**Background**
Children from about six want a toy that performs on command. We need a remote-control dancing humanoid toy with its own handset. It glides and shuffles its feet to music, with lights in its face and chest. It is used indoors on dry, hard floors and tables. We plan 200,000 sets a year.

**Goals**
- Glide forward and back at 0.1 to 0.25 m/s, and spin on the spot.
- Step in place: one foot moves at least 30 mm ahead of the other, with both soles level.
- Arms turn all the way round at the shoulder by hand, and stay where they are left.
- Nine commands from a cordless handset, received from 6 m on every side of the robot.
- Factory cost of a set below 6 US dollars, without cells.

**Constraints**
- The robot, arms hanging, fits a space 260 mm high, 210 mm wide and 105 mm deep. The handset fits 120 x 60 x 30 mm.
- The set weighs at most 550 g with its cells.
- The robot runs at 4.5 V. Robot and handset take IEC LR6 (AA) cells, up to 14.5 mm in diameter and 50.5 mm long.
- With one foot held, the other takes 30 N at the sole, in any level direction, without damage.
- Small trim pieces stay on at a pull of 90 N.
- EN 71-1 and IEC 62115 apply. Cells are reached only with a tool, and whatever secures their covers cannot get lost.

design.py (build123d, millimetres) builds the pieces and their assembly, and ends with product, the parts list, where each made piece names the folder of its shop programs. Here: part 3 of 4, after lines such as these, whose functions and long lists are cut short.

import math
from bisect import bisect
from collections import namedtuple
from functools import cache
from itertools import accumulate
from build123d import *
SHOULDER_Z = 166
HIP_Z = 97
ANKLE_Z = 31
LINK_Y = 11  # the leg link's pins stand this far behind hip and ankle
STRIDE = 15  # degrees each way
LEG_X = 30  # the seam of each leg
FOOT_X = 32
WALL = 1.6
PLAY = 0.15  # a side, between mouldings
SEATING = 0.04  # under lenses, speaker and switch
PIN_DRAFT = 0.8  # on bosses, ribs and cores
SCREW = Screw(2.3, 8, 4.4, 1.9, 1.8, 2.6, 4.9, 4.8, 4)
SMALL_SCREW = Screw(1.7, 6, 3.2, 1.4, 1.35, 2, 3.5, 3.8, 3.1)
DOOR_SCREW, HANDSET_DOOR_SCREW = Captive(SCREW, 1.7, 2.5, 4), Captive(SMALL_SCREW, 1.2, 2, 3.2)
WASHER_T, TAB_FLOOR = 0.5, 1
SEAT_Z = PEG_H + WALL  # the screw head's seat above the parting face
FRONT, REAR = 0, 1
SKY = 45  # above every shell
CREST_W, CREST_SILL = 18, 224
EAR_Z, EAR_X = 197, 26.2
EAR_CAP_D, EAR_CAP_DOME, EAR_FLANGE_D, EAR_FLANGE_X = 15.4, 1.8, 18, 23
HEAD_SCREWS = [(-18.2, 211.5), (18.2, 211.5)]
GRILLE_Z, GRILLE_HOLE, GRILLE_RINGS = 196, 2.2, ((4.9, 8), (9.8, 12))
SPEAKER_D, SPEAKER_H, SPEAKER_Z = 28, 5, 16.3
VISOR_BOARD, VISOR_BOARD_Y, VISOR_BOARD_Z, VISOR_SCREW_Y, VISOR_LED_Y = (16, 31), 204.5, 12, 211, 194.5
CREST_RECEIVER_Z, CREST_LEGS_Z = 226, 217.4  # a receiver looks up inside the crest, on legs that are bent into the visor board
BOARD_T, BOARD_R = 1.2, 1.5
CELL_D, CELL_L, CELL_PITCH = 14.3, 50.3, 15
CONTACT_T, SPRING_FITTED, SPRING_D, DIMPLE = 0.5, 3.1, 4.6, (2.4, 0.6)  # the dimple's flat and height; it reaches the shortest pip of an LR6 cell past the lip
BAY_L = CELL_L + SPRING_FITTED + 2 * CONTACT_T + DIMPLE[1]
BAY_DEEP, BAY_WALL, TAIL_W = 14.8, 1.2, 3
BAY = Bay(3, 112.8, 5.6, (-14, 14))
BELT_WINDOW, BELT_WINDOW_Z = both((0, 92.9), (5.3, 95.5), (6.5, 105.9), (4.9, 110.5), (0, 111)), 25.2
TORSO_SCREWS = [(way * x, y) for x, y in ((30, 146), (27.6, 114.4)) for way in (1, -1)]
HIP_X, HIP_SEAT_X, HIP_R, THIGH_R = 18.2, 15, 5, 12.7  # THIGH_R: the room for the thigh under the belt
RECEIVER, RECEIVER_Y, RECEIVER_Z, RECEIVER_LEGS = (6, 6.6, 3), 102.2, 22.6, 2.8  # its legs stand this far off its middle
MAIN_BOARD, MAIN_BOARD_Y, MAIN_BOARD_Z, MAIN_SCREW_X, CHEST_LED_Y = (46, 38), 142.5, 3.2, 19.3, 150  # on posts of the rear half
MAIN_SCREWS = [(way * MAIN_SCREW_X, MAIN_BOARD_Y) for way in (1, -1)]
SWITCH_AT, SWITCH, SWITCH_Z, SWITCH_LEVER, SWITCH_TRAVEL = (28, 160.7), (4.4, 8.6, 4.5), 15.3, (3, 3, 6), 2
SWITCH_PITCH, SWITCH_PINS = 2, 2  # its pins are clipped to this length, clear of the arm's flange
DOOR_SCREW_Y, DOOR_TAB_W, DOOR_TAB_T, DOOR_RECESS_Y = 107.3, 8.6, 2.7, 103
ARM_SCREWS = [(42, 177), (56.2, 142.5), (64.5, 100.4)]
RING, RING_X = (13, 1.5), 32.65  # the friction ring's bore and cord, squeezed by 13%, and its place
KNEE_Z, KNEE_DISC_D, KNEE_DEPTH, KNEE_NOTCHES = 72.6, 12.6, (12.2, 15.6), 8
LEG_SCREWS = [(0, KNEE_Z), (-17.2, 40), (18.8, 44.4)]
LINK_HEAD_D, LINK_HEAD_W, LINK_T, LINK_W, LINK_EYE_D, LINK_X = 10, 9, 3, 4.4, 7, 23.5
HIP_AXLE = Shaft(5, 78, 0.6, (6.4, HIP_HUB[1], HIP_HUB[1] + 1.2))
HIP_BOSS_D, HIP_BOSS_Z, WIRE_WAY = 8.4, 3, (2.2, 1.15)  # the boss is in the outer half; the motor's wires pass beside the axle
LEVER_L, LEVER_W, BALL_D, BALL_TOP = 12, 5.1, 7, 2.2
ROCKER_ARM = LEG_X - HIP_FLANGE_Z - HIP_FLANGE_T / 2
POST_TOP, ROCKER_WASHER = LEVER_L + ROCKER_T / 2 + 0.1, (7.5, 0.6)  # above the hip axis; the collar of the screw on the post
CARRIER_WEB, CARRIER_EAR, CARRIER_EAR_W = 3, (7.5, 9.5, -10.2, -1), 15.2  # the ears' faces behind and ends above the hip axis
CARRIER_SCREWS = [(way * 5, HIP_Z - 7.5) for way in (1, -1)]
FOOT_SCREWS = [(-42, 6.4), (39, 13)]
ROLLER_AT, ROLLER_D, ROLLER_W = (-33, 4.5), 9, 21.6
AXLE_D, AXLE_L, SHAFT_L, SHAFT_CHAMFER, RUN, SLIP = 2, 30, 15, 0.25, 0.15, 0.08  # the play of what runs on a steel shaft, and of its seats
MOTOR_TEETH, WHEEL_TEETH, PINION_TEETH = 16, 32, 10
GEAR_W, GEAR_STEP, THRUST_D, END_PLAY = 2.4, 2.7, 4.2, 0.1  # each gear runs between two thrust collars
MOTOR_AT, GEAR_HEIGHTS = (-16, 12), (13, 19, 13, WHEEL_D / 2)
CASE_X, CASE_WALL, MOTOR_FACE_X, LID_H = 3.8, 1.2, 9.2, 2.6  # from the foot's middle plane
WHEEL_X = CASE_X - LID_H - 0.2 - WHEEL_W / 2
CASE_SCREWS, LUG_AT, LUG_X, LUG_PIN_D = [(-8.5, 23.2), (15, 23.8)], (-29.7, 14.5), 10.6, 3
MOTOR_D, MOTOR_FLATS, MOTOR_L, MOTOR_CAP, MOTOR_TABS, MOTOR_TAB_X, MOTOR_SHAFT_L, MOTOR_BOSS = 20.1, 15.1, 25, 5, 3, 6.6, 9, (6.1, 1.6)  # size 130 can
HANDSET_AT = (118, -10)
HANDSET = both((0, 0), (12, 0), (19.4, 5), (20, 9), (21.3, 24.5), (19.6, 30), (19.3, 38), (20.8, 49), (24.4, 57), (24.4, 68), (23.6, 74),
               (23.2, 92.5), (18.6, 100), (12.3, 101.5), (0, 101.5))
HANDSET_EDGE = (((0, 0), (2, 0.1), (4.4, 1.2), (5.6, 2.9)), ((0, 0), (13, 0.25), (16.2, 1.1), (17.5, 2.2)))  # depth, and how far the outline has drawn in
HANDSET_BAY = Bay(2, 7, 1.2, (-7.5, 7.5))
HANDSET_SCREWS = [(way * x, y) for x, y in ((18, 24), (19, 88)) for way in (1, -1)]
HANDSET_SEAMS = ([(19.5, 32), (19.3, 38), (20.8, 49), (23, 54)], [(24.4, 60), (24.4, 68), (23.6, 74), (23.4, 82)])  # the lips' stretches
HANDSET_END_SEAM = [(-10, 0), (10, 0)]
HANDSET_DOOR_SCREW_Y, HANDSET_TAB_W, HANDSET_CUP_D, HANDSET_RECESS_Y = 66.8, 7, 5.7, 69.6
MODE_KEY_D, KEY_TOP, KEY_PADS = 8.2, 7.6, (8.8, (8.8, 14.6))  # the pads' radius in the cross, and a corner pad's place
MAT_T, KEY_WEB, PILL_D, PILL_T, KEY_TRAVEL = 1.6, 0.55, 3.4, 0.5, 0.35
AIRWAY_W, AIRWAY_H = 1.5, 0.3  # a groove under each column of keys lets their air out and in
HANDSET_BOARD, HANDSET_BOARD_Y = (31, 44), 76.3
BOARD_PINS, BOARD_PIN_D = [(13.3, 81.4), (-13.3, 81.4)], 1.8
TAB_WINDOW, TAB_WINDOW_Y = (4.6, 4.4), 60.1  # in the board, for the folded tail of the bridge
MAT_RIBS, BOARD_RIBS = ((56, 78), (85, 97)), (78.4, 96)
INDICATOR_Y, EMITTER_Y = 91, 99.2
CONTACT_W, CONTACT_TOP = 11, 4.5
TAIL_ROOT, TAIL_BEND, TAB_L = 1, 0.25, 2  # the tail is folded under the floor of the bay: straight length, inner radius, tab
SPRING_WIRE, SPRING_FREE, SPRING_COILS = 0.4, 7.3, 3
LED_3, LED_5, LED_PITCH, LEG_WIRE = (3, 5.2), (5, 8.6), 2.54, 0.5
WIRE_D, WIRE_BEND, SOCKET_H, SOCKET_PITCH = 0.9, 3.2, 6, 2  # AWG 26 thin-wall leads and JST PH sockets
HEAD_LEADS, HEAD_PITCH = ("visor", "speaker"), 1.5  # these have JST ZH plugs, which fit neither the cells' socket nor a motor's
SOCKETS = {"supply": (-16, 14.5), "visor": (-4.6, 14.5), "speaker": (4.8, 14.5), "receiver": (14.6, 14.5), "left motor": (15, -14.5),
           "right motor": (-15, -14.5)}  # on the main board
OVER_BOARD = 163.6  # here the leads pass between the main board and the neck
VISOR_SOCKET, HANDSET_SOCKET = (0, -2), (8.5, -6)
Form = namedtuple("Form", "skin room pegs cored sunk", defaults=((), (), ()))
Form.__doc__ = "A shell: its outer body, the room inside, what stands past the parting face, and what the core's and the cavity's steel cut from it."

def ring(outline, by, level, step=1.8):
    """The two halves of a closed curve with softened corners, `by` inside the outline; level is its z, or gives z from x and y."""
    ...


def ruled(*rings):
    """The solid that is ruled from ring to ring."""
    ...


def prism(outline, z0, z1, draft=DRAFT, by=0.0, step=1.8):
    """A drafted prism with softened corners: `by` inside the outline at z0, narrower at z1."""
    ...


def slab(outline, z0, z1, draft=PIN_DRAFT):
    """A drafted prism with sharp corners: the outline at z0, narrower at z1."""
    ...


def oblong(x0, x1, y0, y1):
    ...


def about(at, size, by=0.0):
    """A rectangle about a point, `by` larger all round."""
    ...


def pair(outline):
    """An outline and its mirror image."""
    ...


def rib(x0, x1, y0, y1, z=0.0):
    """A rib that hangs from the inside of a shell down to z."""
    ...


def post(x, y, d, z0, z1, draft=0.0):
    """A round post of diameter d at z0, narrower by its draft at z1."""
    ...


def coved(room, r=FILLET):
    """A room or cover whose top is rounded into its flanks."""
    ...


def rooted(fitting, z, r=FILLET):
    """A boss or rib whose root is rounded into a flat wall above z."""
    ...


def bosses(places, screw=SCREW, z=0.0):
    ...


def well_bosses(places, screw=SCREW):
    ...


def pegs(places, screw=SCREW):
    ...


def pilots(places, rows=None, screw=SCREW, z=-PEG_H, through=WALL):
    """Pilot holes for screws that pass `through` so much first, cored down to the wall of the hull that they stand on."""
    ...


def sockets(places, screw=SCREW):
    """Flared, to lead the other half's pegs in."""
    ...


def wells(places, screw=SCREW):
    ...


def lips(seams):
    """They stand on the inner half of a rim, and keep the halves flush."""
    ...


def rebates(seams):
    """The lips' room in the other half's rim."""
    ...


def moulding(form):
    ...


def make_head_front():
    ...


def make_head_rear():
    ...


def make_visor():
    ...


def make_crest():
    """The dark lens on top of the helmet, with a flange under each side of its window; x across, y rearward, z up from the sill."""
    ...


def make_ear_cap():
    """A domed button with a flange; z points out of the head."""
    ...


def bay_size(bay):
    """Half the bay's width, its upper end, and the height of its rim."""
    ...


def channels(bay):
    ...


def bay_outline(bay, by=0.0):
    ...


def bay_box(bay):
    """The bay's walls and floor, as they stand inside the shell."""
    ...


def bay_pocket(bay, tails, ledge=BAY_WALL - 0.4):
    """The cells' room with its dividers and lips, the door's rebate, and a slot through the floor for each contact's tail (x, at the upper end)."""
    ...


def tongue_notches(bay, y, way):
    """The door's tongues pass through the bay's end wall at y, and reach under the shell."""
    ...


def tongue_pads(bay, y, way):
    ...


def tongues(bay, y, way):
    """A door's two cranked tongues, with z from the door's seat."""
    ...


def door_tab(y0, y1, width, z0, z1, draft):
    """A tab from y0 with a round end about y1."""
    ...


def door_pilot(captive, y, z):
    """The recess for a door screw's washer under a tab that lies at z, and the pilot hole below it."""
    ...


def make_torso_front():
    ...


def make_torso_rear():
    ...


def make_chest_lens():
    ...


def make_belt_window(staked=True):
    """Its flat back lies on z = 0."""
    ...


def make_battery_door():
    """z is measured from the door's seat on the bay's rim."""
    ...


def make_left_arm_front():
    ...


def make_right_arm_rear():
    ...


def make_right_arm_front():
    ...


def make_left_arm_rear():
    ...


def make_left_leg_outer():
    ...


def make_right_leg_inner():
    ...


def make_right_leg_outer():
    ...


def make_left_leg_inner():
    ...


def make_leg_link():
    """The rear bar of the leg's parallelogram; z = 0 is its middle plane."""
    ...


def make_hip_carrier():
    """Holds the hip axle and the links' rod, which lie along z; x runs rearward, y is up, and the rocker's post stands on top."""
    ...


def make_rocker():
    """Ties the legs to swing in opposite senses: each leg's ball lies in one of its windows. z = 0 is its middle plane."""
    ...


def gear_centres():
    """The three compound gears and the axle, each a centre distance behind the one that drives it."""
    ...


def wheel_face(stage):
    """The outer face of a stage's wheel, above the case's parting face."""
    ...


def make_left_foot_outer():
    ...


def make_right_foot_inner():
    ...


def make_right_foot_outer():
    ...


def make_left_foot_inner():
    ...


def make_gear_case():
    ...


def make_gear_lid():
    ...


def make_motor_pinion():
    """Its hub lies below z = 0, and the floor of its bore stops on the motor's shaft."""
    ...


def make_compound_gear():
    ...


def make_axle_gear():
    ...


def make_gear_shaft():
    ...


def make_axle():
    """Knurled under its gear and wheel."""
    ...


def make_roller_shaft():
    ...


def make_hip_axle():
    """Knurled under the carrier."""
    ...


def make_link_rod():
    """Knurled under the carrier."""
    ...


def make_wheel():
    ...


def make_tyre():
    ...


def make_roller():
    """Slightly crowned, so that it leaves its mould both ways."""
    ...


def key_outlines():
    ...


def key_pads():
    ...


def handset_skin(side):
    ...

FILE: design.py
def handset_fittings(side):
    """What stands inside a half of the handset."""
    bay, (_, top, rim), inside = HANDSET_BAY, bay_size(HANDSET_BAY), HANDSET_EDGE[side][-1][0] - WALL
    if side == FRONT:
        return [*(rooted(boss, inside) for boss in bosses(HANDSET_SCREWS, SMALL_SCREW)),
                *(rooted(post(*at, BOARD_PIN_D, 0, SKY, -PIN_DRAFT), inside) for at in BOARD_PINS),
                *(rib(way * 13.9, way * 15, *ends, BOARD_T + MAT_T - 0.04) for way in (1, -1) for ends in MAT_RIBS)]  # these hold the mat down
    return [*well_bosses(HANDSET_SCREWS[:2], SMALL_SCREW),
            *(rooted(boss, inside) for boss in well_bosses(HANDSET_SCREWS[2:], SMALL_SCREW)),
            *tongue_pads(bay, bay.y, -1),
            bay_box(bay),
            *(post(x + math.copysign(0.3, x), y - 0.5, 1.8, 0, SKY, -PIN_DRAFT) for x, y in bay_outline(bay, BAY_WALL)[:2]),  # tie its corners to the shell
            slab(bay_outline(bay, BAY_WALL + 1.4), rim - 1.3, SKY, -PIN_DRAFT),  # under the door's rebate
            post(0, HANDSET_DOOR_SCREW_Y, SMALL_SCREW.boss, rim - SMALL_SCREW.length - 1.8, SKY, -PIN_DRAFT),
            post(0, HANDSET_DOOR_SCREW_Y, HANDSET_CUP_D + 2.8, rim - 2.6, SKY, -PIN_DRAFT),  # round the door's cup
            rib(-5.2, 5.2, top + 0.5, HANDSET_RECESS_Y + 5.2, rim - 1.4),  # under the door's tab
            *(rooted(rib(way * 11.6, way * 15, y - 0.6, y + 0.6), inside) for way in (1, -1) for y in BOARD_RIBS)]  # the board lies on these


@cache
def handset_form(side):
    edge, bay = HANDSET_EDGE[side], HANDSET_BAY
    face, (_, top, rim) = edge[-1][0], bay_size(bay)
    with BuildPart() as room:
        add(coved(ruled(ring(HANDSET, WALL, -0.5), ring(HANDSET, WALL + edge[1][1], edge[1][0] - 0.4), ring(HANDSET, edge[-1][1] + 0.7, face - WALL))))
        add(slab(oblong(-4, 4, EMITTER_Y - 2, EMITTER_Y + 1.05), -0.6, 2.8))  # for the emitter's rim
        add(handset_fittings(side), mode=Mode.SUBTRACT)
    lamp_seat = Pos(0, EMITTER_Y, LEG_WIRE / 2 * (1 if side == REAR else -1)) * Rot(-90, 0, 0) * post(0, 0, LED_3[0] + 0.25, 0, 5)
    seams = [HANDSET_END_SEAM, *(path for right in HANDSET_SEAMS for path in pair(right))]
    if side == FRONT:
        key_holes = [prism(o, face - WALL - 0.2, SKY / 4, -PIN_DRAFT) for o in key_outlines()]
        indicator = post(0, INDICATOR_Y, LED_3[0] + 0.3, face - WALL - 0.2, SKY)
        cored = [*pilots(HANDSET_SCREWS, screw=SMALL_SCREW), lamp_seat]
        return Form(handset_skin(side), room.part, pegs(HANDSET_SCREWS, SMALL_SCREW) + lips(seams), cored, [*key_holes, indicator])
    pocket = bay_pocket(bay, ((-CELL_PITCH / 2, False), (CELL_PITCH / 2, False), (0, True)), 0)
    tab_recess = door_tab(top, HANDSET_RECESS_Y, HANDSET_TAB_W + 0.5, rim, SKY, -PIN_DRAFT)
    cup = face - SMALL_SCREW.head_h - TAB_FLOOR
    screw_seat = post(0, HANDSET_DOOR_SCREW_Y, HANDSET_CUP_D + 2 * PLAY, cup, rim + 1, -PIN_DRAFT) + door_pilot(HANDSET_DOOR_SCREW, HANDSET_DOOR_SCREW_Y, cup)
    mouths = [slab(oblong(x, x + math.copysign(3.6, x) * way, y - 1.6, y + 1.6), z, SKY - 1, -PIN_DRAFT)  # the lower wells open sideways, or they would leave knife edges
              for x, y in HANDSET_SCREWS[:2] for way, z in ((-1, rim), (1, rim - 1.8))]
    sunk = [pocket.fuse(*tongue_notches(bay, bay.y, -1), tab_recess, screw_seat, *mouths, *wells(HANDSET_SCREWS[:2], SMALL_SCREW)),
            *wells(HANDSET_SCREWS[2:], SMALL_SCREW)]
    return Form(handset_skin(side), room.part, (), [*sockets(HANDSET_SCREWS, SMALL_SCREW), *rebates(seams), lamp_seat], sunk)


def make_handset_front():
    return moulding(handset_form(FRONT))


def make_handset_rear():
    return moulding(handset_form(REAR))


def make_handset_door():
    """z is measured from the door's seat."""
    bay, thick = HANDSET_BAY, HANDSET_EDGE[REAR][-1][0] - bay_size(HANDSET_BAY)[2]
    wide, top, _ = bay_size(bay)
    with BuildPart() as door:
        add(slab(oblong(-wide - 0.7, wide + 0.7, bay.y - BAY_WALL - 0.3, top + BAY_WALL + 0.3), 0, thick, 0))
        add(door_tab(top, HANDSET_DOOR_SCREW_Y, HANDSET_TAB_W, 0, thick, 0))
        add(tongues(bay, bay.y, -1))
        add(post(0, HANDSET_DOOR_SCREW_Y, HANDSET_CUP_D, 0, thick - SMALL_SCREW.head_h - TAB_FLOOR))
        with Locations((0, HANDSET_DOOR_SCREW_Y, thick)):
            CounterBoreHole(SMALL_SCREW.clear / 2, SMALL_SCREW.well / 2, SMALL_SCREW.head_h)
    return door.part


def make_key_mat():
    """Nine keys on one sheet of 40 Shore A; under each a carbon pill hangs over the board, and 3 N closes it."""
    with BuildPart() as mat:
        with BuildSketch():
            with Locations((0, HANDSET_BOARD_Y - 1)):
                RectangleRounded(HANDSET_BOARD[0], HANDSET_BOARD[1] - 2, 2)
            with Locations(*BOARD_PINS):
                Circle(BOARD_PIN_D / 2 + 0.15, mode=Mode.SUBTRACT)
            with Locations((0, INDICATOR_Y)):
                Circle(LED_3[0] / 2 + 0.6, mode=Mode.SUBTRACT)
        extrude(amount=MAT_T)
        add([ruled(*(ring(o, by, z - BOARD_T) for z, by in ((BOARD_T + 1.2, 0.2), (KEY_TOP - 1.8, 0.28), (KEY_TOP - 0.5, 0.34), (KEY_TOP, 0.7))))
             for o in key_outlines()])
        add([prism(o, -0.1, MAT_T - KEY_WEB, by=-0.4) for o in key_outlines()], mode=Mode.SUBTRACT)  # each key hangs on a thin web
        columns = sorted({x for x, _ in key_pads()})
        add([slab(about((x, HANDSET_BOARD_Y - 1), (AIRWAY_W, HANDSET_BOARD[1])), 0, AIRWAY_H) for x in columns], mode=Mode.SUBTRACT)
        add([post(*at, PILL_D, KEY_TRAVEL + PILL_T, MAT_T) for at in key_pads()])
    return mat.part


def make_key_pill():
    with BuildPart() as pill:
        Cylinder(PILL_D / 2, PILL_T, align=(Align.CENTER, Align.CENTER, Align.MIN))
    return pill.part


def bare_board(size, holes):
    """A board about its middle, with holes (x, y, diameter)."""
    with BuildPart() as board:
        with BuildSketch():
            RectangleRounded(*size, BOARD_R)
            for x, y, d in holes:
                with Locations((x, y)):
                    Circle(d / 2, mode=Mode.SUBTRACT)
        extrude(amount=BOARD_T)
    return board.part


def lamp_holes(y):
    return [(way * LED_PITCH / 2, y, 0.9) for way in (1, -1)]


def make_main_board():
    return bare_board(MAIN_BOARD, [(MAIN_SCREW_X, 0, SCREW.clear), (-MAIN_SCREW_X, 0, SCREW.clear), *lamp_holes(CHEST_LED_Y - MAIN_BOARD_Y)])


def make_visor_board():
    legs = [(k * LED_PITCH, CREST_LEGS_Z - VISOR_BOARD_Y, 1) for k in (-1, 0, 1)]
    return bare_board(VISOR_BOARD, [(0, VISOR_SCREW_Y - VISOR_BOARD_Y, SCREW.clear), *lamp_holes(VISOR_LED_Y - VISOR_BOARD_Y), *legs])


def make_handset_board():
    with BuildPart() as board:
        add(bare_board(HANDSET_BOARD, [*((x, y - HANDSET_BOARD_Y, BOARD_PIN_D + 0.2) for x, y in BOARD_PINS),
                                       *lamp_holes(INDICATOR_Y - HANDSET_BOARD_Y)]))
        with BuildSketch(), Locations((0, TAB_WINDOW_Y - HANDSET_BOARD_Y)):
            RectangleRounded(*TAB_WINDOW, BOARD_R / 2)
        extrude(amount=BOARD_T, mode=Mode.SUBTRACT)
    return board.part


def contact_outline(cells, tail_x, tail):
    """A flat contact plate about the axis of its first cell, with corner radii; the tail goes through the bay's floor."""
    right, low, (x0, x1) = CONTACT_W / 2 + CELL_PITCH * (cells - 1), -CELL_D / 2, (tail_x - TAIL_W / 2, tail_x + TAIL_W / 2)
    return [(-CONTACT_W / 2, CONTACT_TOP, 1), (-CONTACT_W / 2, low, 0.5), (x0, low, 0), (x0, low - tail, 0), (x1, low - tail, 0), (x1, low, 0),
            (right, low, 0.5), (right, CONTACT_TOP, 1)]


def contact_blank(cells, tail_x, tail):
    outline, (flat, high) = contact_outline(cells, tail_x, tail), DIMPLE
    with BuildPart() as plate:
        with BuildSketch() as blank:
            Polygon(*(p[:2] for p in outline), align=None)
            for x, y, r in outline:
                if r:
                    fillet(blank.vertices().sort_by_distance((x, y, 0))[0], r)
        extrude(amount=CONTACT_T)
        with Locations(*[(CELL_PITCH * k, 0) for k in range(cells)]):  # a dimple meets the cell's cap, or centres a spring
            with Locations((0, 0, CONTACT_T + high / 2)):
                Cone(flat / 2 + high, flat / 2, high)
            with Locations((0, 0, high / 2)):
                Cone(flat / 2 + high, flat / 2, high, mode=Mode.SUBTRACT)
    return plate.part


def contact(cells, tail_x=0.0):
    """As fitted, with its tail folded over."""
    root, outer = -CELL_D / 2 - TAIL_ROOT, TAIL_BEND + CONTACT_T
    with BuildPart() as plate:
        add(contact_blank(cells, tail_x, TAIL_ROOT))
        with BuildSketch(Plane.YZ.offset(tail_x)):
            with Locations((root, outer)):
                Circle(outer)
                Circle(TAIL_BEND, mode=Mode.SUBTRACT)
                Rectangle(outer, outer, align=(Align.MAX, Align.MAX), mode=Mode.INTERSECT)
            with Locations((root - outer, outer)):
                Rectangle(CONTACT_T, TAB_L, align=(Align.MIN, Align.MIN))
        extrude(amount=TAIL_W / 2, both=True)
    return plate.part


def make_contact_bridge():
    return contact(2)


def make_handset_bridge():
    return contact(2, CELL_PITCH / 2)


def make_contact_terminal():
    return contact(1)


def make_contact_spring():
    with BuildPart() as spring:
        Cylinder(SPRING_D / 2, SPRING_FITTED, align=(Align.CENTER, Align.CENTER, Align.MIN))
        Hole(SPRING_D / 2 - SPRING_WIRE)
    return spring.part


def revolved(*profile):
    """A body about z, from its profile (radius, z)."""
    with BuildPart() as part:
        with BuildSketch(Plane.XZ):
            with BuildLine():
                Polyline(*profile, close=True)
            make_face()
        revolve(axis=Axis.Z)
    return part.part


def make_screw(screw=SCREW):
    r, head = screw.d / 2, screw.head / 2
    with BuildPart() as part:
        add(revolved((0, -screw.length), (0.22 * r, -screw.length), (r, 0.8 * screw.d - screw.length), (r, 0), (head, 0),
                     (head, 0.58 * screw.head_h), (0.66 * head, screw.head_h), (0, screw.head_h)))
        with BuildSketch(Plane.XY.offset(screw.head_h)):
            Rectangle(screw.d, 0.22 * screw.d)
            Rectangle(0.22 * screw.d, screw.d)
        extrude(amount=-0.6 * screw.head_h, mode=Mode.SUBTRACT)
    return part.part


def make_collar_screw():
    """Its head stands on a collar, whose underside is z = 0."""
    d, thick = ROCKER_WASHER
    with BuildPart() as part:
        add(Pos(0, 0, thick) * make_screw(SCREW._replace(length=SCREW.length + thick)))
        add(post(0, 0, d, 0, thick))
    return part.part


def make_door_screw(captive):
    with BuildPart() as part:
        add(make_screw(captive.screw))
        with BuildSketch():
            Circle(captive.screw.d)
            Circle(captive.neck_d / 2, mode=Mode.SUBTRACT)
        extrude(amount=-captive.neck_l, mode=Mode.SUBTRACT)
    return part.part


def make_door_washer(captive):
    """The screw's thread goes through it once, and it then stays on the neck."""
    with BuildPart() as washer:
        Cylinder(captive.washer_d / 2, WASHER_T, align=(Align.CENTER, Align.CENTER, Align.MAX))
        Hole(captive.neck_d / 2 + 0.05)
    return washer.part


def make_cell():
    r = CELL_D / 2
    return revolved((0, 0), (r - 0.4, 0), (r, 0.5), (r, CELL_L - 1.7), (r - 0.4, CELL_L - 1.2), (2.55, CELL_L - 1.2), (2.55, CELL_L), (0, CELL_L))


def make_friction_ring():
    with BuildPart() as part:
        Torus(sum(RING) / 2, RING[1] / 2)
    return part.part


def make_lamp(size, legs=BOARD_T + 1):
    d, high = size
    with BuildPart() as lamp:
        Cylinder(d / 2, high, align=(Align.CENTER, Align.CENTER, Align.MIN))
        fillet(lamp.edges().sort_by(Axis.Z)[-1], d / 2 - 0.15)
        Cylinder(d / 2 + 0.4, 1, align=(Align.CENTER, Align.CENTER, Align.MIN))
        with GridLocations(LED_PITCH, 0, 2, 1):
            Box(LEG_WIRE, LEG_WIRE, legs, align=(Align.CENTER, Align.CENTER, Align.MAX))
    return lamp.part


def make_receiver(legs=2.5, bent=0.0):
    """Its face lies on z = 0; the three legs are bent back, and then `bent` far along y. From +x they are 1 OUT, 2 GND and 3 VS, as on a VS1838B."""
    wire = (LEG_WIRE, 0.4)
    with BuildPart() as receiver:
        Box(*RECEIVER, align=(Align.CENTER, Align.CENTER, Align.MAX))
        add(revolved((0, 0), (2.1, 0), (1.7, 1), (0.9, 1.6), (0, 1.8)))
        with Locations((0, RECEIVER_LEGS, -RECEIVER[2])), GridLocations(LED_PITCH, 0, 3, 1):
            Box(*wire, legs, align=(Align.CENTER, Align.CENTER, Align.MAX))
            if bent:
                with Locations((0, -wire[1] / 2, -legs)):
                    Box(wire[0], bent, wire[1], align=(Align.CENTER, Align.MIN, Align.CENTER))
    return receiver.part


def make_switch_body():
    """Its face lies on z = 0, and it slides along y."""
    with BuildPart() as body:
        Box(*SWITCH, align=(Align.CENTER, Align.CENTER, Align.MAX))
        Box(SWITCH_LEVER[0] + 0.1, SWITCH_LEVER[1] + SWITCH_TRAVEL, 3, mode=Mode.SUBTRACT)
        with Locations((0, 0, -SWITCH[2])), GridLocations(0, SWITCH_PITCH, 1, 3):
            Box(0.4, 0.6, SWITCH_PINS, align=(Align.CENTER, Align.CENTER, Align.MAX))
    return body.part


def make_switch_lever():
    with BuildPart() as lever:
        with Locations((0, 0, -1.48)):
            Box(*SWITCH_LEVER[:2], SWITCH_LEVER[2] + 1.48, align=(Align.CENTER, Align.CENTER, Align.MIN))
        chamfer(lever.edges().group_by(Axis.Z)[-1], 0.3)
    return lever.part


def make_motor():
    """The can's front lies on z = 0; its flats face +y and -y."""
    down = (Align.CENTER, Align.CENTER, Align.MAX)
    with BuildPart() as motor:
        for less, top, length in ((0, 0, MOTOR_L - MOTOR_CAP), (1, MOTOR_CAP - MOTOR_L, MOTOR_CAP)):
            with BuildSketch(Plane.XY.offset(top)):
                Circle((MOTOR_D - less) / 2)
                Rectangle(MOTOR_D + 1, MOTOR_FLATS - less, mode=Mode.INTERSECT)
            extrude(amount=-length)
        fillet(motor.faces().sort_by(Axis.Z)[-1].edges(), 0.9)
        Cylinder(MOTOR_BOSS[0] / 2, MOTOR_BOSS[1], align=(Align.CENTER, Align.CENTER, Align.MIN))
        Cylinder(AXLE_D / 2 + 0.02, 2 * MOTOR_BOSS[1] + 2, mode=Mode.SUBTRACT)
        with Locations((0, 0, -MOTOR_L)):
            Cylinder(MOTOR_BOSS[0] / 2, MOTOR_TABS / 2, align=down)
            with GridLocations(2 * MOTOR_TAB_X, 0, 2, 1):
                Box(0.4, 2, MOTOR_TABS, align=down)
    return motor.part


def make_motor_shaft():
    with BuildPart() as rotor:
        with Locations((0, 0, MOTOR_SHAFT_L)):
            Cylinder(AXLE_D / 2, MOTOR_SHAFT_L + MOTOR_BOSS[1] + 0.9, align=(Align.CENTER, Align.CENTER, Align.MAX))
        chamfer(rotor.edges().group_by(Axis.Z)[-1], 0.2)
    return rotor.part


def make_speaker():
    """Gasket, cone, basket and magnet; the rim's front lies on z = 0."""
    r = SPEAKER_D / 2
    with BuildPart() as speaker:
        add(revolved((0, -0.6), (2.4, -0.9), (4.9, -1.8), (r - 4.8, -0.4), (r - 3.8, -0.2), (r - 2.8, -0.4), (r - 2, -0.4), (r - 2, 0), (r, 0),
                     (r, -1.1), (r - 2.3, -1.1), (r - 2.6, -3.1), (6.75, -3.1),
                     (6.75, 0.5 - SPEAKER_H), (6.25, -SPEAKER_H), (0, -SPEAKER_H)))
        with Locations((0, -8.9, -3.1)):
            Box(5.1, 3.6, 1.2)  # the terminals
    return speaker.part


def facing(x=0.0, y=0.0):
    """The frame of a front half."""
    return Plane((x, y, 0), (1, 0, 0), (0, -1, 0)).location


def backing(x=0.0, y=0.0):
    """The frame of a rear half."""
    return Plane((x, y, 0), (-1, 0, 0), (0, 1, 0)).location


def sideways(x, way):
    """The frame of a half that looks toward +x (way 1) or -x (way -1), with its parting face at x."""
    return Plane((x, 0, 0), (0, way, 0), (way, 0, 0)).location


def bay_end(bay, x, upper):
    """On the axis of a cell at one end of its bay, looking in."""
    return Plane((x, bay.y + BAY_L * upper, bay.floor + CELL_D / 2), (1 if upper else -1, 0, 0), (0, -1 if upper else 1, 0)).location


def gear_phases():
    """The angle at which each wheel's teeth stand in the gaps of its pinion."""
    centres, phases = [MOTOR_AT, *gear_centres()], [0]
    for a, b, teeth in zip(centres, centres[1:], (MOTOR_TEETH, PINION_TEETH, PINION_TEETH, PINION_TEETH)):
        line = math.degrees(math.atan2(b[1] - a[1], b[0] - a[0]))
        phases.append(line + 180 - (180 - (line - phases[-1]) * teeth) / WHEEL_TEETH)
    return phases[1:]


def lead(colour, *points):
    """A wire in straight runs between points (body, x, y, z), with a bend at each corner."""
    spots = [Vector(p[1:]) for p in points]
    runs = [(b - a).normalized() for a, b in zip(spots, spots[1:])]
    through = [(points[0][0], spots[0], runs[0])]
    for (body, *_), at, u, v in zip(points[1:], spots[1:], runs, runs[1:]):
        turn = math.radians(u.get_angle(v))
        reach = max(WIRE_BEND * math.tan(turn / 2), 1)
        crown = at + (v - u).normalized() * reach * math.tan(turn / 4)
        through += [(body, at - u * reach, u), *([(body, crown, (u + v).normalized())] if turn > 1 else []), (body, at + v * reach, v)]
    through.append((points[-1][0], spots[-1], runs[-1]))
    return {"d": WIRE_D, "finish": f"{colour} plastic", "through": [[body, [round(c, 2) for c in at], [round(c, 3) for c in way]] for body, at, way in through]}


def in_torso(*points):
    return [("torso", *at) for at in points]


def plug(name, pin, over=False):
    """A wire from a pin (so many pitches off the middle) of a main board socket to its first bend, or on `over` the board's upper edge."""
    pitch = HEAD_PITCH if name in HEAD_LEADS else SOCKET_PITCH
    x, y, z = SOCKETS[name][0] + pin * pitch, -MAIN_BOARD_Z - BOARD_T, MAIN_BOARD_Y + SOCKETS[name][1]
    bend = y - SOCKET_H - 1 - WIRE_BEND
    return in_torso((x, y, z), (x, bend, z), *([(x, bend, OVER_BOARD)] if over else []))


def motor_lead(side, way, pole):
    """In front of the rocker, beside the hip axle, in front of the knee's screw, and through the notch in the instep to a tab of the motor."""
    leg, foot, x, apart = f"{side} leg", f"{side} foot", way * FOOT_X, pole * WIRE_D * 0.55
    tabs, (u, z), channel = x + MOTOR_FACE_X - MOTOR_L - MOTOR_TABS + 0.6, MOTOR_AT, -(HIP_AXLE.d + WIRE_WAY[1]) / 2 - 0.05
    points = [*plug(f"{side} motor", pole / 2), ("torso", way * 7.2, -13 - apart, 108), ("torso", way * 7.2, -13 + apart, HIP_Z + apart),
              (leg, way * 7.2, channel, HIP_Z + apart), (leg, way * (27 + apart), channel, HIP_Z + apart),
              (leg, way * (29 + apart), -6.2, KNEE_Z), (leg, way * (29 + apart), -3, 55), (foot, way * 28, 1 + apart, 43),
              (foot, way * 28, 1 + apart, 35)]
    points += [(foot, x - 12, 1 + apart, 28), (foot, x - 16.6, apart, 20 + apart)]
    ends = [(tabs, u + MOTOR_TAB_X + 3.4, z + 2), (tabs, u + MOTOR_TAB_X, z)] if pole < 0 else [(tabs + 0.6, -2.5, z - 2), (tabs, u + 4, z - 4.4),
                                                                                                (tabs, u - 3, z - 4), (tabs, u - MOTOR_TAB_X, z)]
    return lead("red" if pole < 0 else "black", *points, *((foot, *at) for at in ends))


if __name__ == "__main__":
    SIDES = (("left", 1), ("right", -1))
    front, rear = facing(), backing()
    handset = Pos(*HANDSET_AT) * Rot(-math.degrees(math.atan2(*HANDSET_EDGE[REAR][1][::-1])), 0, 0)
    handset_front, handset_rear = handset * front, handset * rear
    cases = [sideways(way * FOOT_X + CASE_X, 1) for _, way in SIDES]
    lids = [sideways(way * FOOT_X + CASE_X, -1) for _, way in SIDES]
    feet = [sideways(way * FOOT_X, 1) for _, way in SIDES]
    hips, door_seat = sideways(0, 1) * Pos(0, HIP_Z), rear * Pos(0, DOOR_SCREW_Y, bay_size(BAY)[2])
    handset_door_seat = handset_rear * Pos(0, HANDSET_DOOR_SCREW_Y, HANDSET_EDGE[REAR][-1][0] - SMALL_SCREW.head_h - TAB_FLOOR)
    centres, phases = gear_centres(), gear_phases()
    motor_at, wheel_at = Pos(*MOTOR_AT, MOTOR_FACE_X - CASE_X), Pos(*centres[3], WHEEL_X - CASE_X)
    minus_ends = [frame * bay_end(bay, x, k % 2) * Pos(0, 0, CONTACT_T) for frame, bay in ((rear, BAY), (handset_rear, HANDSET_BAY))
                  for k, x in enumerate(channels(bay))]
    screws = {"head": [rear * Pos(*at, SEAT_Z) for at in HEAD_SCREWS],
              "visor board": [rear * Pos(0, VISOR_SCREW_Y, BOARD_T - VISOR_BOARD_Z)],
              "torso": [rear * Pos(*at, SEAT_Z) for at in TORSO_SCREWS],
              "main board": [front * Pos(*at, MAIN_BOARD_Z + BOARD_T) for at in MAIN_SCREWS],
              "hip carrier": [front * Pos(*at, -CARRIER_EAR[0]) for at in CARRIER_SCREWS]}
    for (side, way), lid in zip(SIDES, lids):
        screws[f"{side} arm"] = [rear * Pos(-way * x, y, SEAT_Z) for x, y in ARM_SCREWS]
        screws[f"{side} leg"] = [sideways(way * LEG_X, -way) * Pos(-way * x, y, SEAT_Z) for x, y in LEG_SCREWS]
        screws[f"{side} foot"] = [sideways(way * FOOT_X, -way) * Pos(-way * x, y, SEAT_Z) for x, y in FOOT_SCREWS]
        screws[f"{side} gearbox"] = [lid * Pos(-x, y, SEAT_Z) for x, y in CASE_SCREWS]

    screw, small_screw, cell, spring, terminal, bridge = make_screw(), make_screw(SMALL_SCREW), make_cell(), make_contact_spring(), make_contact_terminal(), make_contact_bridge()
    ear_cap, friction_ring, link, case, lid, motor, rotor = make_ear_cap(), make_friction_ring(), make_leg_link(), make_gear_case(), make_gear_lid(), make_motor(), make_motor_shaft()
    pinion, gear, gear_shaft, axle_gear, axle, wheel, tyre = make_motor_pinion(), make_compound_gear(), make_gear_shaft(), make_axle_gear(), make_axle(), make_wheel(), make_tyre()
    roller, roller_shaft, lamp, pill = make_roller(), make_roller_shaft(), make_lamp(LED_5), make_key_pill()

    crest_receiver = make_receiver(CREST_RECEIVER_Z - RECEIVER[2] - CREST_LEGS_Z, VISOR_BOARD_Z + 1 - RECEIVER_LEGS)

    assembly = Compound(children=[
        rear * make_torso_rear(),  # Torso rear-1
        front * make_torso_front(),  # Torso front-1
        front * make_chest_lens(),  # Chest lens-1
        front * Pos(0, 0, BELT_WINDOW_Z + SEATING) * make_belt_window(),  # Belt window-1
        front * Pos(0, RECEIVER_Y, RECEIVER_Z - SEATING) * make_receiver(),  # Infrared receiver-1
        Pos(0, 0, CREST_RECEIVER_Z) * Rot(0, 0, 180) * crest_receiver,  # Crest receiver-1
        front * Pos(0, MAIN_BOARD_Y, MAIN_BOARD_Z) * make_main_board(),  # Main board-1
        front * Pos(0, CHEST_LED_Y, MAIN_BOARD_Z + BOARD_T) * lamp,  # Blue LED-1
        front * Pos(0, VISOR_LED_Y, VISOR_BOARD_Z) * lamp,  # Blue LED-2
        rear * Pos(*SWITCH_AT, SWITCH_Z - SEATING) * make_switch_body(),  # Switch-1
        rear * Pos(*SWITCH_AT, SWITCH_Z - SEATING) * Pos(0, -SWITCH_TRAVEL / 2) * make_switch_lever(),  # Switch lever-1
        rear * Pos(0, 0, bay_size(BAY)[2]) * make_battery_door(),  # Battery door-1
        door_seat * Pos(0, 0, TAB_FLOOR) * make_door_screw(DOOR_SCREW),  # Door screw-1
        door_seat * Pos(0, 0, -SEATING) * make_door_washer(DOOR_SCREW),  # Door washer-1
        front * make_head_front(),  # Head front-1
        rear * make_head_rear(),  # Head rear-1
        front * make_visor(),  # Visor-1
        Pos(0, 0, CREST_SILL + SEATING) * make_crest(),  # Crest-1
        *[sideways(way * EAR_FLANGE_X, way) * Pos(0, EAR_Z) * ear_cap for _, way in SIDES],  # Ear cap
        rear * Pos(0, VISOR_BOARD_Y, -VISOR_BOARD_Z) * make_visor_board(),  # Visor board-1
        rear * Pos(0, GRILLE_Z, SPEAKER_Z - SEATING) * make_speaker(),  # Speaker-1
        front * make_left_arm_front(),  # Left arm front-1
        rear * make_left_arm_rear(),  # Left arm rear-1
        front * make_right_arm_front(),  # Right arm front-1
        rear * make_right_arm_rear(),  # Right arm rear-1
        *[sideways(way * RING_X, way) * Pos(0, SHOULDER_Z) * friction_ring for _, way in SIDES],  # Friction ring
        hips * make_hip_carrier(),  # Hip carrier-1
        hips * make_hip_axle(),  # Hip axle-1
        hips * Pos(LINK_Y, 0) * make_link_rod(),  # Link rod-1
        Pos(0, 0, HIP_Z + LEVER_L) * make_rocker(),  # Rocker-1
        Pos(0, 0, HIP_Z + POST_TOP) * make_collar_screw(),  # Collar screw-1
        sideways(LEG_X, 1) * make_left_leg_outer(),  # Left leg outer-1
        sideways(LEG_X, -1) * make_left_leg_inner(),  # Left leg inner-1
        sideways(-LEG_X, -1) * make_right_leg_outer(),  # Right leg outer-1
        sideways(-LEG_X, 1) * make_right_leg_inner(),  # Right leg inner-1
        *[sideways(way * LINK_X, 1) * link for _, way in SIDES],  # Leg link
        sideways(FOOT_X, 1) * make_left_foot_outer(),  # Left foot outer-1
        sideways(FOOT_X, -1) * make_left_foot_inner(),  # Left foot inner-1
        sideways(-FOOT_X, -1) * make_right_foot_outer(),  # Right foot outer-1
        sideways(-FOOT_X, 1) * make_right_foot_inner(),  # Right foot inner-1
        *[place * case for place in cases],  # Gear case
        *[place * lid for place in lids],  # Gear lid
        *[place * motor_at * motor for place in cases],  # Motor
        *[place * motor_at * rotor for place in cases],  # Motor shaft
        *[place * Pos(*MOTOR_AT, wheel_face(0)) * Rot(180, 0, 0) * pinion for place in cases],  # Motor pinion
        *[place * Pos(*centres[k], wheel_face(k)) * Rot(0, 0, phases[k]) * Rot(180, 0, 0) * gear for place in cases for k in range(3)],  # Compound gear
        *[place * Pos(*centres[k], SHAFT_L / 2 - WALL + 0.1) * gear_shaft for place in cases for k in range(3)],  # Gear shaft
        *[place * Pos(*centres[3], wheel_face(3) - GEAR_W) * Rot(0, 0, phases[3]) * axle_gear for place in cases],  # Axle gear
        *[place * Pos(*centres[3]) * axle for place in feet],  # Axle
        *[place * wheel_at * wheel for place in cases],  # Wheel
        *[place * wheel_at * tyre for place in cases],  # Tyre
        *[place * Pos(*ROLLER_AT) * roller for place in feet],  # Roller
        *[place * Pos(*ROLLER_AT) * roller_shaft for place in feet],  # Roller shaft
        handset_rear * make_handset_rear(),  # Handset rear-1
        handset_front * make_handset_front(),  # Handset front-1
        handset_rear * Pos(0, 0, bay_size(HANDSET_BAY)[2]) * make_handset_door(),  # Handset door-1
        handset_door_seat * Pos(0, 0, TAB_FLOOR) * make_door_screw(HANDSET_DOOR_SCREW),  # Small door screw-1
        handset_door_seat * Pos(0, 0, -SEATING) * make_door_washer(HANDSET_DOOR_SCREW),  # Small door washer-1
        handset_rear * Pos(0, HANDSET_BOARD_Y, -BOARD_T) * make_handset_board(),  # Handset board-1
        handset_front * Pos(0, 0, BOARD_T) * make_key_mat(),  # Key mat-1
        *[handset_front * Pos(*at, BOARD_T + KEY_TRAVEL) * pill for at in key_pads()],  # Key pill
        handset_front * Pos(0, INDICATOR_Y, BOARD_T) * make_lamp(LED_3),  # Indicator LED-1
        handset_rear * Pos(0, EMITTER_Y, LEG_WIRE / 2) * Rot(-90, 0, 0) * make_lamp(LED_3, 4),  # Infrared LED-1
        *[rear * bay_end(BAY, way * CELL_PITCH, way > 0) * terminal for way in (-1, 1)],  # Contact terminal
        handset_rear * bay_end(HANDSET_BAY, -CELL_PITCH / 2, False) * terminal,  # Contact terminal-3
        handset_rear * bay_end(HANDSET_BAY, CELL_PITCH / 2, False) * terminal,  # Contact terminal-4
        rear * bay_end(BAY, -CELL_PITCH, True) * bridge,  # Contact bridge-1
        rear * bay_end(BAY, CELL_PITCH, False) * bridge,  # Contact bridge-2
        handset_rear * bay_end(HANDSET_BAY, -CELL_PITCH / 2, True) * make_handset_bridge(),  # Handset bridge-1
        *[place * spring for place in minus_ends],  # Contact spring
        *[place * Pos(0, 0, SPRING_FITTED) * cell for place in minus_ends],  # Cell
        *[place * screw for places in screws.values() for place in places],  # Screw
        *[handset_rear * Pos(*at, SEAT_Z) * small_screw for at in HANDSET_SCREWS],  # Small screw
    ])

    def numbered(name, first, count):
        return [f"{name}-{first + k}" for k in range(count)]

    def screws_of(group):
        return numbered("Screw", 1 + sum(len(screws[g]) for g in list(screws)[:list(screws).index(group)]), len(screws[group]))

    def put(copies, way=None, travel=30, **words):
        return {"put": [copies] if isinstance(copies, str) else copies, **({"from": list(way), "travel": travel} if way else {}), **words}

    def made(finish, material, *names, **words):
        return {name: {"folder": name.lower().replace(" ", "_"), "material": material, "finish": finish, **words} for name in names}

    def special_screw(name, screw, grams, plain=0.0):
        thread = {"male": True, "d": screw.d, "pitch": -round(0.45 * screw.d, 2), "from": [0, 0, -plain], "to": [0, 0, -screw.length]}
        return {"bought": f"{name} tapping screw {screw.d} x {screw.length}", "material": "steel", "finish": "zinc steel", "grams": grams, "threads": [thread]}

    def retaining_washer(captive):
        return {"bought": f"nylon retaining washer for a {captive.screw.d} mm screw", "material": "PA6", "finish": "white plastic", "grams": 0.01, "flexible": True}

    def in_handset(x, y, z):
        return ("torso", *(handset_rear * Pos(x, y, z)).position)

    def toward(frame, x, y, z):
        return [round(v, 5) for v in (frame * Pos(x, y, z)).position - frame.position]

    AHEAD, BEHIND, LEFT, RIGHT, ABOVE = (0, -1, 0), (0, 1, 0), (1, 0, 0), (-1, 0, 0), (0, 0, 1)
    face_side, back_side = toward(handset_front, 0, 0, 1), toward(handset_rear, 0, 0, 1)
    bodies = {"torso": ["Torso rear-1"], "rocker": ["Rocker-1"], "switch lever": ["Switch lever-1"]}
    joints, loops, couples, joins, limb_groups = [], [], [], [], []
    for n, (side, way) in enumerate(SIDES, 1):
        name, x, inward, outward = side.capitalize(), way * FOOT_X, (-way, 0, 0), (way, 0, 0)
        gears, shafts = numbered("Compound gear", 3 * n - 2, 3), numbered("Gear shaft", 3 * n - 2, 3)
        bodies |= {f"{side} arm": [f"{name} arm front-1", f"{name} arm rear-1", f"Friction ring-{n}", *screws_of(f"{side} arm")],
                   f"{side} leg": [f"{name} leg outer-1", f"{name} leg inner-1", *screws_of(f"{side} leg")],
                   f"{side} link": [f"Leg link-{n}"],
                   f"{side} foot": [f"{name} foot outer-1", f"{name} foot inner-1", f"Gear case-{n}", f"Gear lid-{n}", f"Motor-{n}",
                                    f"Roller shaft-{n}", *shafts, *screws_of(f"{side} foot"), *screws_of(f"{side} gearbox")],
                   f"{side} rotor": [f"Motor shaft-{n}", f"Motor pinion-{n}"],
                   **{f"{side} gear {k}": [copy] for k, copy in enumerate(gears, 1)},
                   f"{side} wheel": [f"Axle-{n}", f"Axle gear-{n}", f"Wheel-{n}", f"Tyre-{n}"],
                   f"{side} roller": [f"Roller-{n}"]}
        hinges = [("shoulder", "torso", "arm", (way * RING_X, 0, SHOULDER_Z), {"holds_by": [f"Friction ring-{n}", "Torso front-1"]}),
                  ("hip", "torso", "leg", (way * HIP_X, 0, HIP_Z), {"range": [-STRIDE, STRIDE], "holds_by": "load"}),  # the driven feet lead it, and the gears' friction holds it
                  ("ankle", f"{side} leg", "foot", (x, 0, ANKLE_Z), {"range": [-STRIDE, STRIDE]}),
                  ("link", "torso", "link", (way * LINK_X, LINK_Y, HIP_Z), {"range": [-STRIDE, STRIDE]}),
                  ("wheel", f"{side} foot", "wheel", (x, *centres[3]), {}),
                  ("roller", f"{side} foot", "roller", (x, *ROLLER_AT), {}),
                  ("rotor", f"{side} foot", "rotor", (x + MOTOR_FACE_X, *MOTOR_AT), {}),
                  *((f"gear {k + 1}", f"{side} foot", f"gear {k + 1}", (x + CASE_X + wheel_face(k) - GEAR_W, *centres[k]), {}) for k in range(3))]
        joints += [{"name": f"{side} {joint}", "type": "hinge", "on": on, "moves": f"{side} {moves}", "at": list(at), "axis": [1, 0, 0], **words}
                   for joint, on, moves, at, words in hinges]
        loops.append({"between": [f"{side} link", f"{side} foot"], "at": [way * LINK_X, LINK_Y, ANKLE_Z], "axis": [1, 0, 0]})
        train = [("wheel", f"Axle gear-{n}", 0), *((f"gear {k + 1}", gears[k], PINION_TEETH) for k in (2, 1, 0)),
                 ("rotor", f"Motor pinion-{n}", MOTOR_TEETH)]
        couples += [{"follows": f"{side} {b[0]}", "drive": f"{side} {a[0]}", "ratio": -WHEEL_TEETH / b[2], "between": [b[1], a[1]]}
                    for a, b in zip(train, train[1:])]
        joins += [[f"Motor pinion-{n}", f"Motor shaft-{n}", "press"], [f"Axle gear-{n}", f"Axle-{n}", "press"], [f"Wheel-{n}", f"Axle-{n}", "press"],
                  [f"Tyre-{n}", f"Wheel-{n}", "snap"]]  # the tyre is stretched over the wheel's ridge, and grips by its stretch
        limb_groups += [
            {"group": f"{side} motor", "steps": [put([f"Motor-{n}", f"Motor shaft-{n}"]), put(f"Motor pinion-{n}", LEFT)]},
            {"group": f"{side} axle", "steps": [put(f"Axle-{n}"), put(f"Axle gear-{n}", LEFT)]},
            {"group": f"{side} tyred wheel", "steps": [put(f"Wheel-{n}"), put(f"Tyre-{n}", RIGHT)]},
            {"group": f"{side} gearbox", "steps": [put(f"Gear case-{n}"), put(shafts, RIGHT), *(put(copy, RIGHT) for copy in gears),
                                                   put(f"@{side} axle", RIGHT, 40), put(f"@{side} motor", RIGHT),
                                                   put(f"Gear lid-{n}", RIGHT), put(screws_of(f"{side} gearbox"), RIGHT),
                                                   put(f"@{side} tyred wheel", RIGHT)]},
            {"group": f"{side} foot", "steps": [put(f"{name} foot inner-1"), put(f"Roller shaft-{n}", outward), put(f"Roller-{n}", outward, 40),
                                                put(f"@{side} gearbox", outward, 45), put(f"Leg link-{n}", outward),
                                                put(f"{name} foot outer-1", outward), put(screws_of(f"{side} foot"), inward)]},
            {"group": f"{side} leg", "steps": [put(f"{name} leg inner-1"), put(f"@{side} foot", outward, 45),
                                               put(f"{name} leg outer-1", outward, 35), put(screws_of(f"{side} leg"), inward)]},
            {"group": f"{side} arm", "steps": [put(f"{name} arm front-1"), put(f"{name} arm rear-1", BEHIND), put(screws_of(f"{side} arm"), BEHIND),
                                               put(f"Friction ring-{n}", in_place="opened")]}]
    rocker_swing = round(math.degrees(math.atan(LEVER_L * math.sin(math.radians(STRIDE)) / ROCKER_ARM)), 1)
    pills, staked = numbered("Key pill", 1, len(key_pads())), {"Visor-1": "Head front-1", "Chest lens-1": "Torso front-1", "Belt window-1": "Torso front-1"}
    sprung = ["Contact terminal-1", "Contact bridge-1", "Contact bridge-2", "Contact terminal-3", "Handset bridge-1"]  # the plate of each spring
    plates_in = {"Torso rear-1": [*numbered("Contact terminal", 1, 2), *numbered("Contact bridge", 1, 2)],
                 "Handset rear-1": [*numbered("Contact terminal", 3, 2), "Handset bridge-1"]}
    tab = -TAIL_ROOT - TAIL_BEND - CONTACT_T  # from a bay's floor to the folded tails, where the cells' leads are soldered
    switch_x, switch_y = -SWITCH_AT[0], SWITCH_Z - SWITCH[2] - SWITCH_PINS / 2
    visor_y, visor_z = BOARD_T - VISOR_BOARD_Z, VISOR_BOARD_Y + VISOR_SOCKET[1]
    neck_y = visor_y + SOCKET_H + 1 + WIRE_BEND
    socket_x, socket_y = HANDSET_SOCKET[0], HANDSET_BOARD_Y + HANDSET_SOCKET[1]

    product = {
        "name": "Remote-control dancing robot",
        "yearly": 200000,
        "pieces": {
            **made("white plastic", "ABS", "Head front", "Head rear", "Torso front", "Torso rear", "Battery door", "Left arm front", "Left arm rear",
                   "Right arm front", "Right arm rear",
                   "Left leg outer", "Left leg inner", "Right leg outer", "Right leg inner", "Handset front", "Handset rear", "Handset door",
                   "Gear case", "Gear lid"),
            **made("black plastic", "ABS", "Left foot outer", "Left foot inner", "Right foot outer", "Right foot inner", "Ear cap"),
            **made("#26249a plastic", "PC", "Visor", "Chest lens", set=True),  # they are tinted, not opaque, and the LEDs shine through
            **made("#26249a plastic", "PC", "Crest"),  # its dye passes infrared
            **made("black plastic", "PC", "Belt window", set=True),  # its dye passes infrared
            **made("black plastic", "acetal (POM)", "Leg link", "Roller"),
            **made("white plastic", "PA6", "Hip carrier"),  # nylon, since the acetal rocker turns on it
            **made("white plastic", "acetal (POM)", "Rocker", "Motor pinion", "Compound gear", "Axle gear", "Wheel"),
            **made("black rubber", "TPE", "Tyre"),
            **made("black rubber", "silicone", "Key mat"),
            **made("nickel", "cold-heading steel C10C", "Gear shaft", "Axle", "Roller shaft", "Hip axle", "Link rod"),
            **made("nickel", "steel DC01", "Contact terminal", "Contact bridge", "Handset bridge", set=True),
            **made("nickel", "spring steel", "Contact spring"),
            **made("green", "FR4", "Main board", "Visor board", "Handset board"),
            "Screw": {"bought": "TAPPING 2.3x8"},
            "Small screw": {"bought": "TAPPING 1.7x6"},
            "Collar screw": special_screw("collar head", SCREW, 0.6),
            "Door screw": special_screw("necked captive", SCREW, 0.4, DOOR_SCREW.neck_l),
            "Small door screw": special_screw("necked captive", SMALL_SCREW, 0.15, HANDSET_DOOR_SCREW.neck_l),
            "Door washer": retaining_washer(DOOR_SCREW),
            "Small door washer": retaining_washer(HANDSET_DOOR_SCREW),
            "Key pill": {"bought": f"conductive carbon pill {PILL_D} x {PILL_T}, under 100 ohm", "material": "silicone", "finish": "black rubber", "grams": 0.01},
            "Cell": {"bought": "CELL AA", "grams": 23},
            "Friction ring": {"bought": "ORING 13x1.5"},
            "Motor": {"bought": "small brushed DC motor 130, 6 V, 12500 rpm, knurled shaft", "material": "steel", "finish": "zinc steel",
                      "grams": 16.6},
            "Motor shaft": {"bought": "small brushed DC motor 130, 6 V, 12500 rpm, knurled shaft", "material": "steel", "finish": "steel",
                            "grams": 0.27},
            "Speaker": {"bought": "Mylar cone speaker, 28 mm, 8 ohm, 0.5 W", "material": "steel", "finish": "black plastic", "grams": 5.5},
            "Switch": {"bought": "slide switch SPDT, 8.6 x 4.4, travel 2, lever 6 long, 0.1 A", "material": "steel", "finish": "nickel",
                       "grams": 0.5},
            "Switch lever": {"bought": "slide switch SPDT, 8.6 x 4.4, travel 2, lever 6 long, 0.1 A", "material": "PA6", "finish": "red plastic",
                             "grams": 0.1},
            "Infrared receiver": {"bought": "infrared receiver module 38 kHz, 2.7 to 5.5 V", "material": "epoxy", "finish": "black plastic",
                                  "grams": 0.3},
            "Crest receiver": {"bought": "infrared receiver module 38 kHz, 2.7 to 5.5 V, long formed legs", "material": "epoxy",
                               "finish": "black plastic", "grams": 0.3},
            "Blue LED": {"bought": "LED 5 mm blue, 20 mA", "material": "epoxy", "finish": "clear", "grams": 0.3},
            "Indicator LED": {"bought": "LED 3 mm red, 20 mA", "material": "epoxy", "finish": "clear", "grams": 0.12},
            "Infrared LED": {"bought": "LED 3 mm infrared 940 nm, 100 mA", "material": "epoxy", "finish": "clear", "grams": 0.12}},
        "bodies": bodies,
        "joins": [*joins, *([lens, shell, "stake"] for lens, shell in staked.items()), *([copy, "Key mat-1", "overmould"] for copy in pills),
                  ["Hip axle-1", "Hip carrier-1", "press"], ["Link rod-1", "Hip carrier-1", "press"],
                  ["Infrared receiver-1", "Torso front-1", "glue"], ["Speaker-1", "Head rear-1", "glue"],
                  ["Blue LED-1", "Main board-1", "solder"], ["Blue LED-2", "Visor board-1", "solder"], ["Crest receiver-1", "Visor board-1", "solder"],
                  ["Indicator LED-1", "Handset board-1", "solder"], ["Infrared LED-1", "Handset board-1", "solder"],
                  *([f"Contact spring-{k}", plate, "solder"] for k, plate in enumerate(sprung, 1)),
                  *([plate, shell, "stake"] for shell, plates in plates_in.items() for plate in plates)],
        "joints": [*joints, {"name": "rocker", "type": "hinge", "on": "torso", "moves": "rocker", "at": [0, 0, HIP_Z + LEVER_L], "axis": [0, 0, 1],
                             "range": [-rocker_swing, rocker_swing]},
                   {"name": "power", "type": "slide", "on": "torso", "moves": "switch lever", "at": [switch_x, SWITCH_Z, SWITCH_AT[1]],
                    "axis": [0, 0, 1], "range": [0, SWITCH_TRAVEL],
                    "holds_by": ["Switch lever-1", "Switch-1"]}],
        "stops": [{"joint": "left hip", "at": STRIDE, "between": ["Left leg inner-1", "Leg link-1"]},
                  {"joint": "left hip", "at": -STRIDE, "between": ["Right leg inner-1", "Leg link-2"]},
                  *({"joint": "power", "at": end, "between": ["Switch lever-1", "Switch-1"]} for end in (0, SWITCH_TRAVEL))],
        "loops": loops,
        # A ball in a window follows a sine, not a fixed ratio
        "couples": [*couples, {"follows": "rocker", "drive": "left hip", "ratio": -rocker_swing / STRIDE, "between": ["Rocker-1", "Left leg inner-1"]},
                    {"follows": "right hip", "drive": "rocker", "ratio": STRIDE / rocker_swing, "between": ["Right leg inner-1", "Rocker-1"]}],
        # At 4.5 V each motor turns 9000 rpm free and gives 2.6 mN m stalled; the four stages pass on 65% of it.
        "drives": [{"joint": f"{side} wheel", "by": [f"Motor-{n}", f"Motor shaft-{n}"], "rated": 0.025, "peak": 0.11, "speed": 825}
                   for n, (side, _) in enumerate(SIDES, 1)],
        "tools": [{"on": f"{side.capitalize()} arm front-1", "at": [way * 75.5, 0, 69], "payload_kg": 0} for side, way in SIDES],  # the claws are moulded open, and lift nothing
        "rolls": {"along": list(AHEAD), "wheels": [[f"{side} {joint}", f"{piece}-{n}"] for n, (side, _) in enumerate(SIDES, 1)
                                                   for joint, piece in (("wheel", "Tyre"), ("roller", "Roller"))]},
        "beside": ["Handset rear-1", "Handset front-1"],
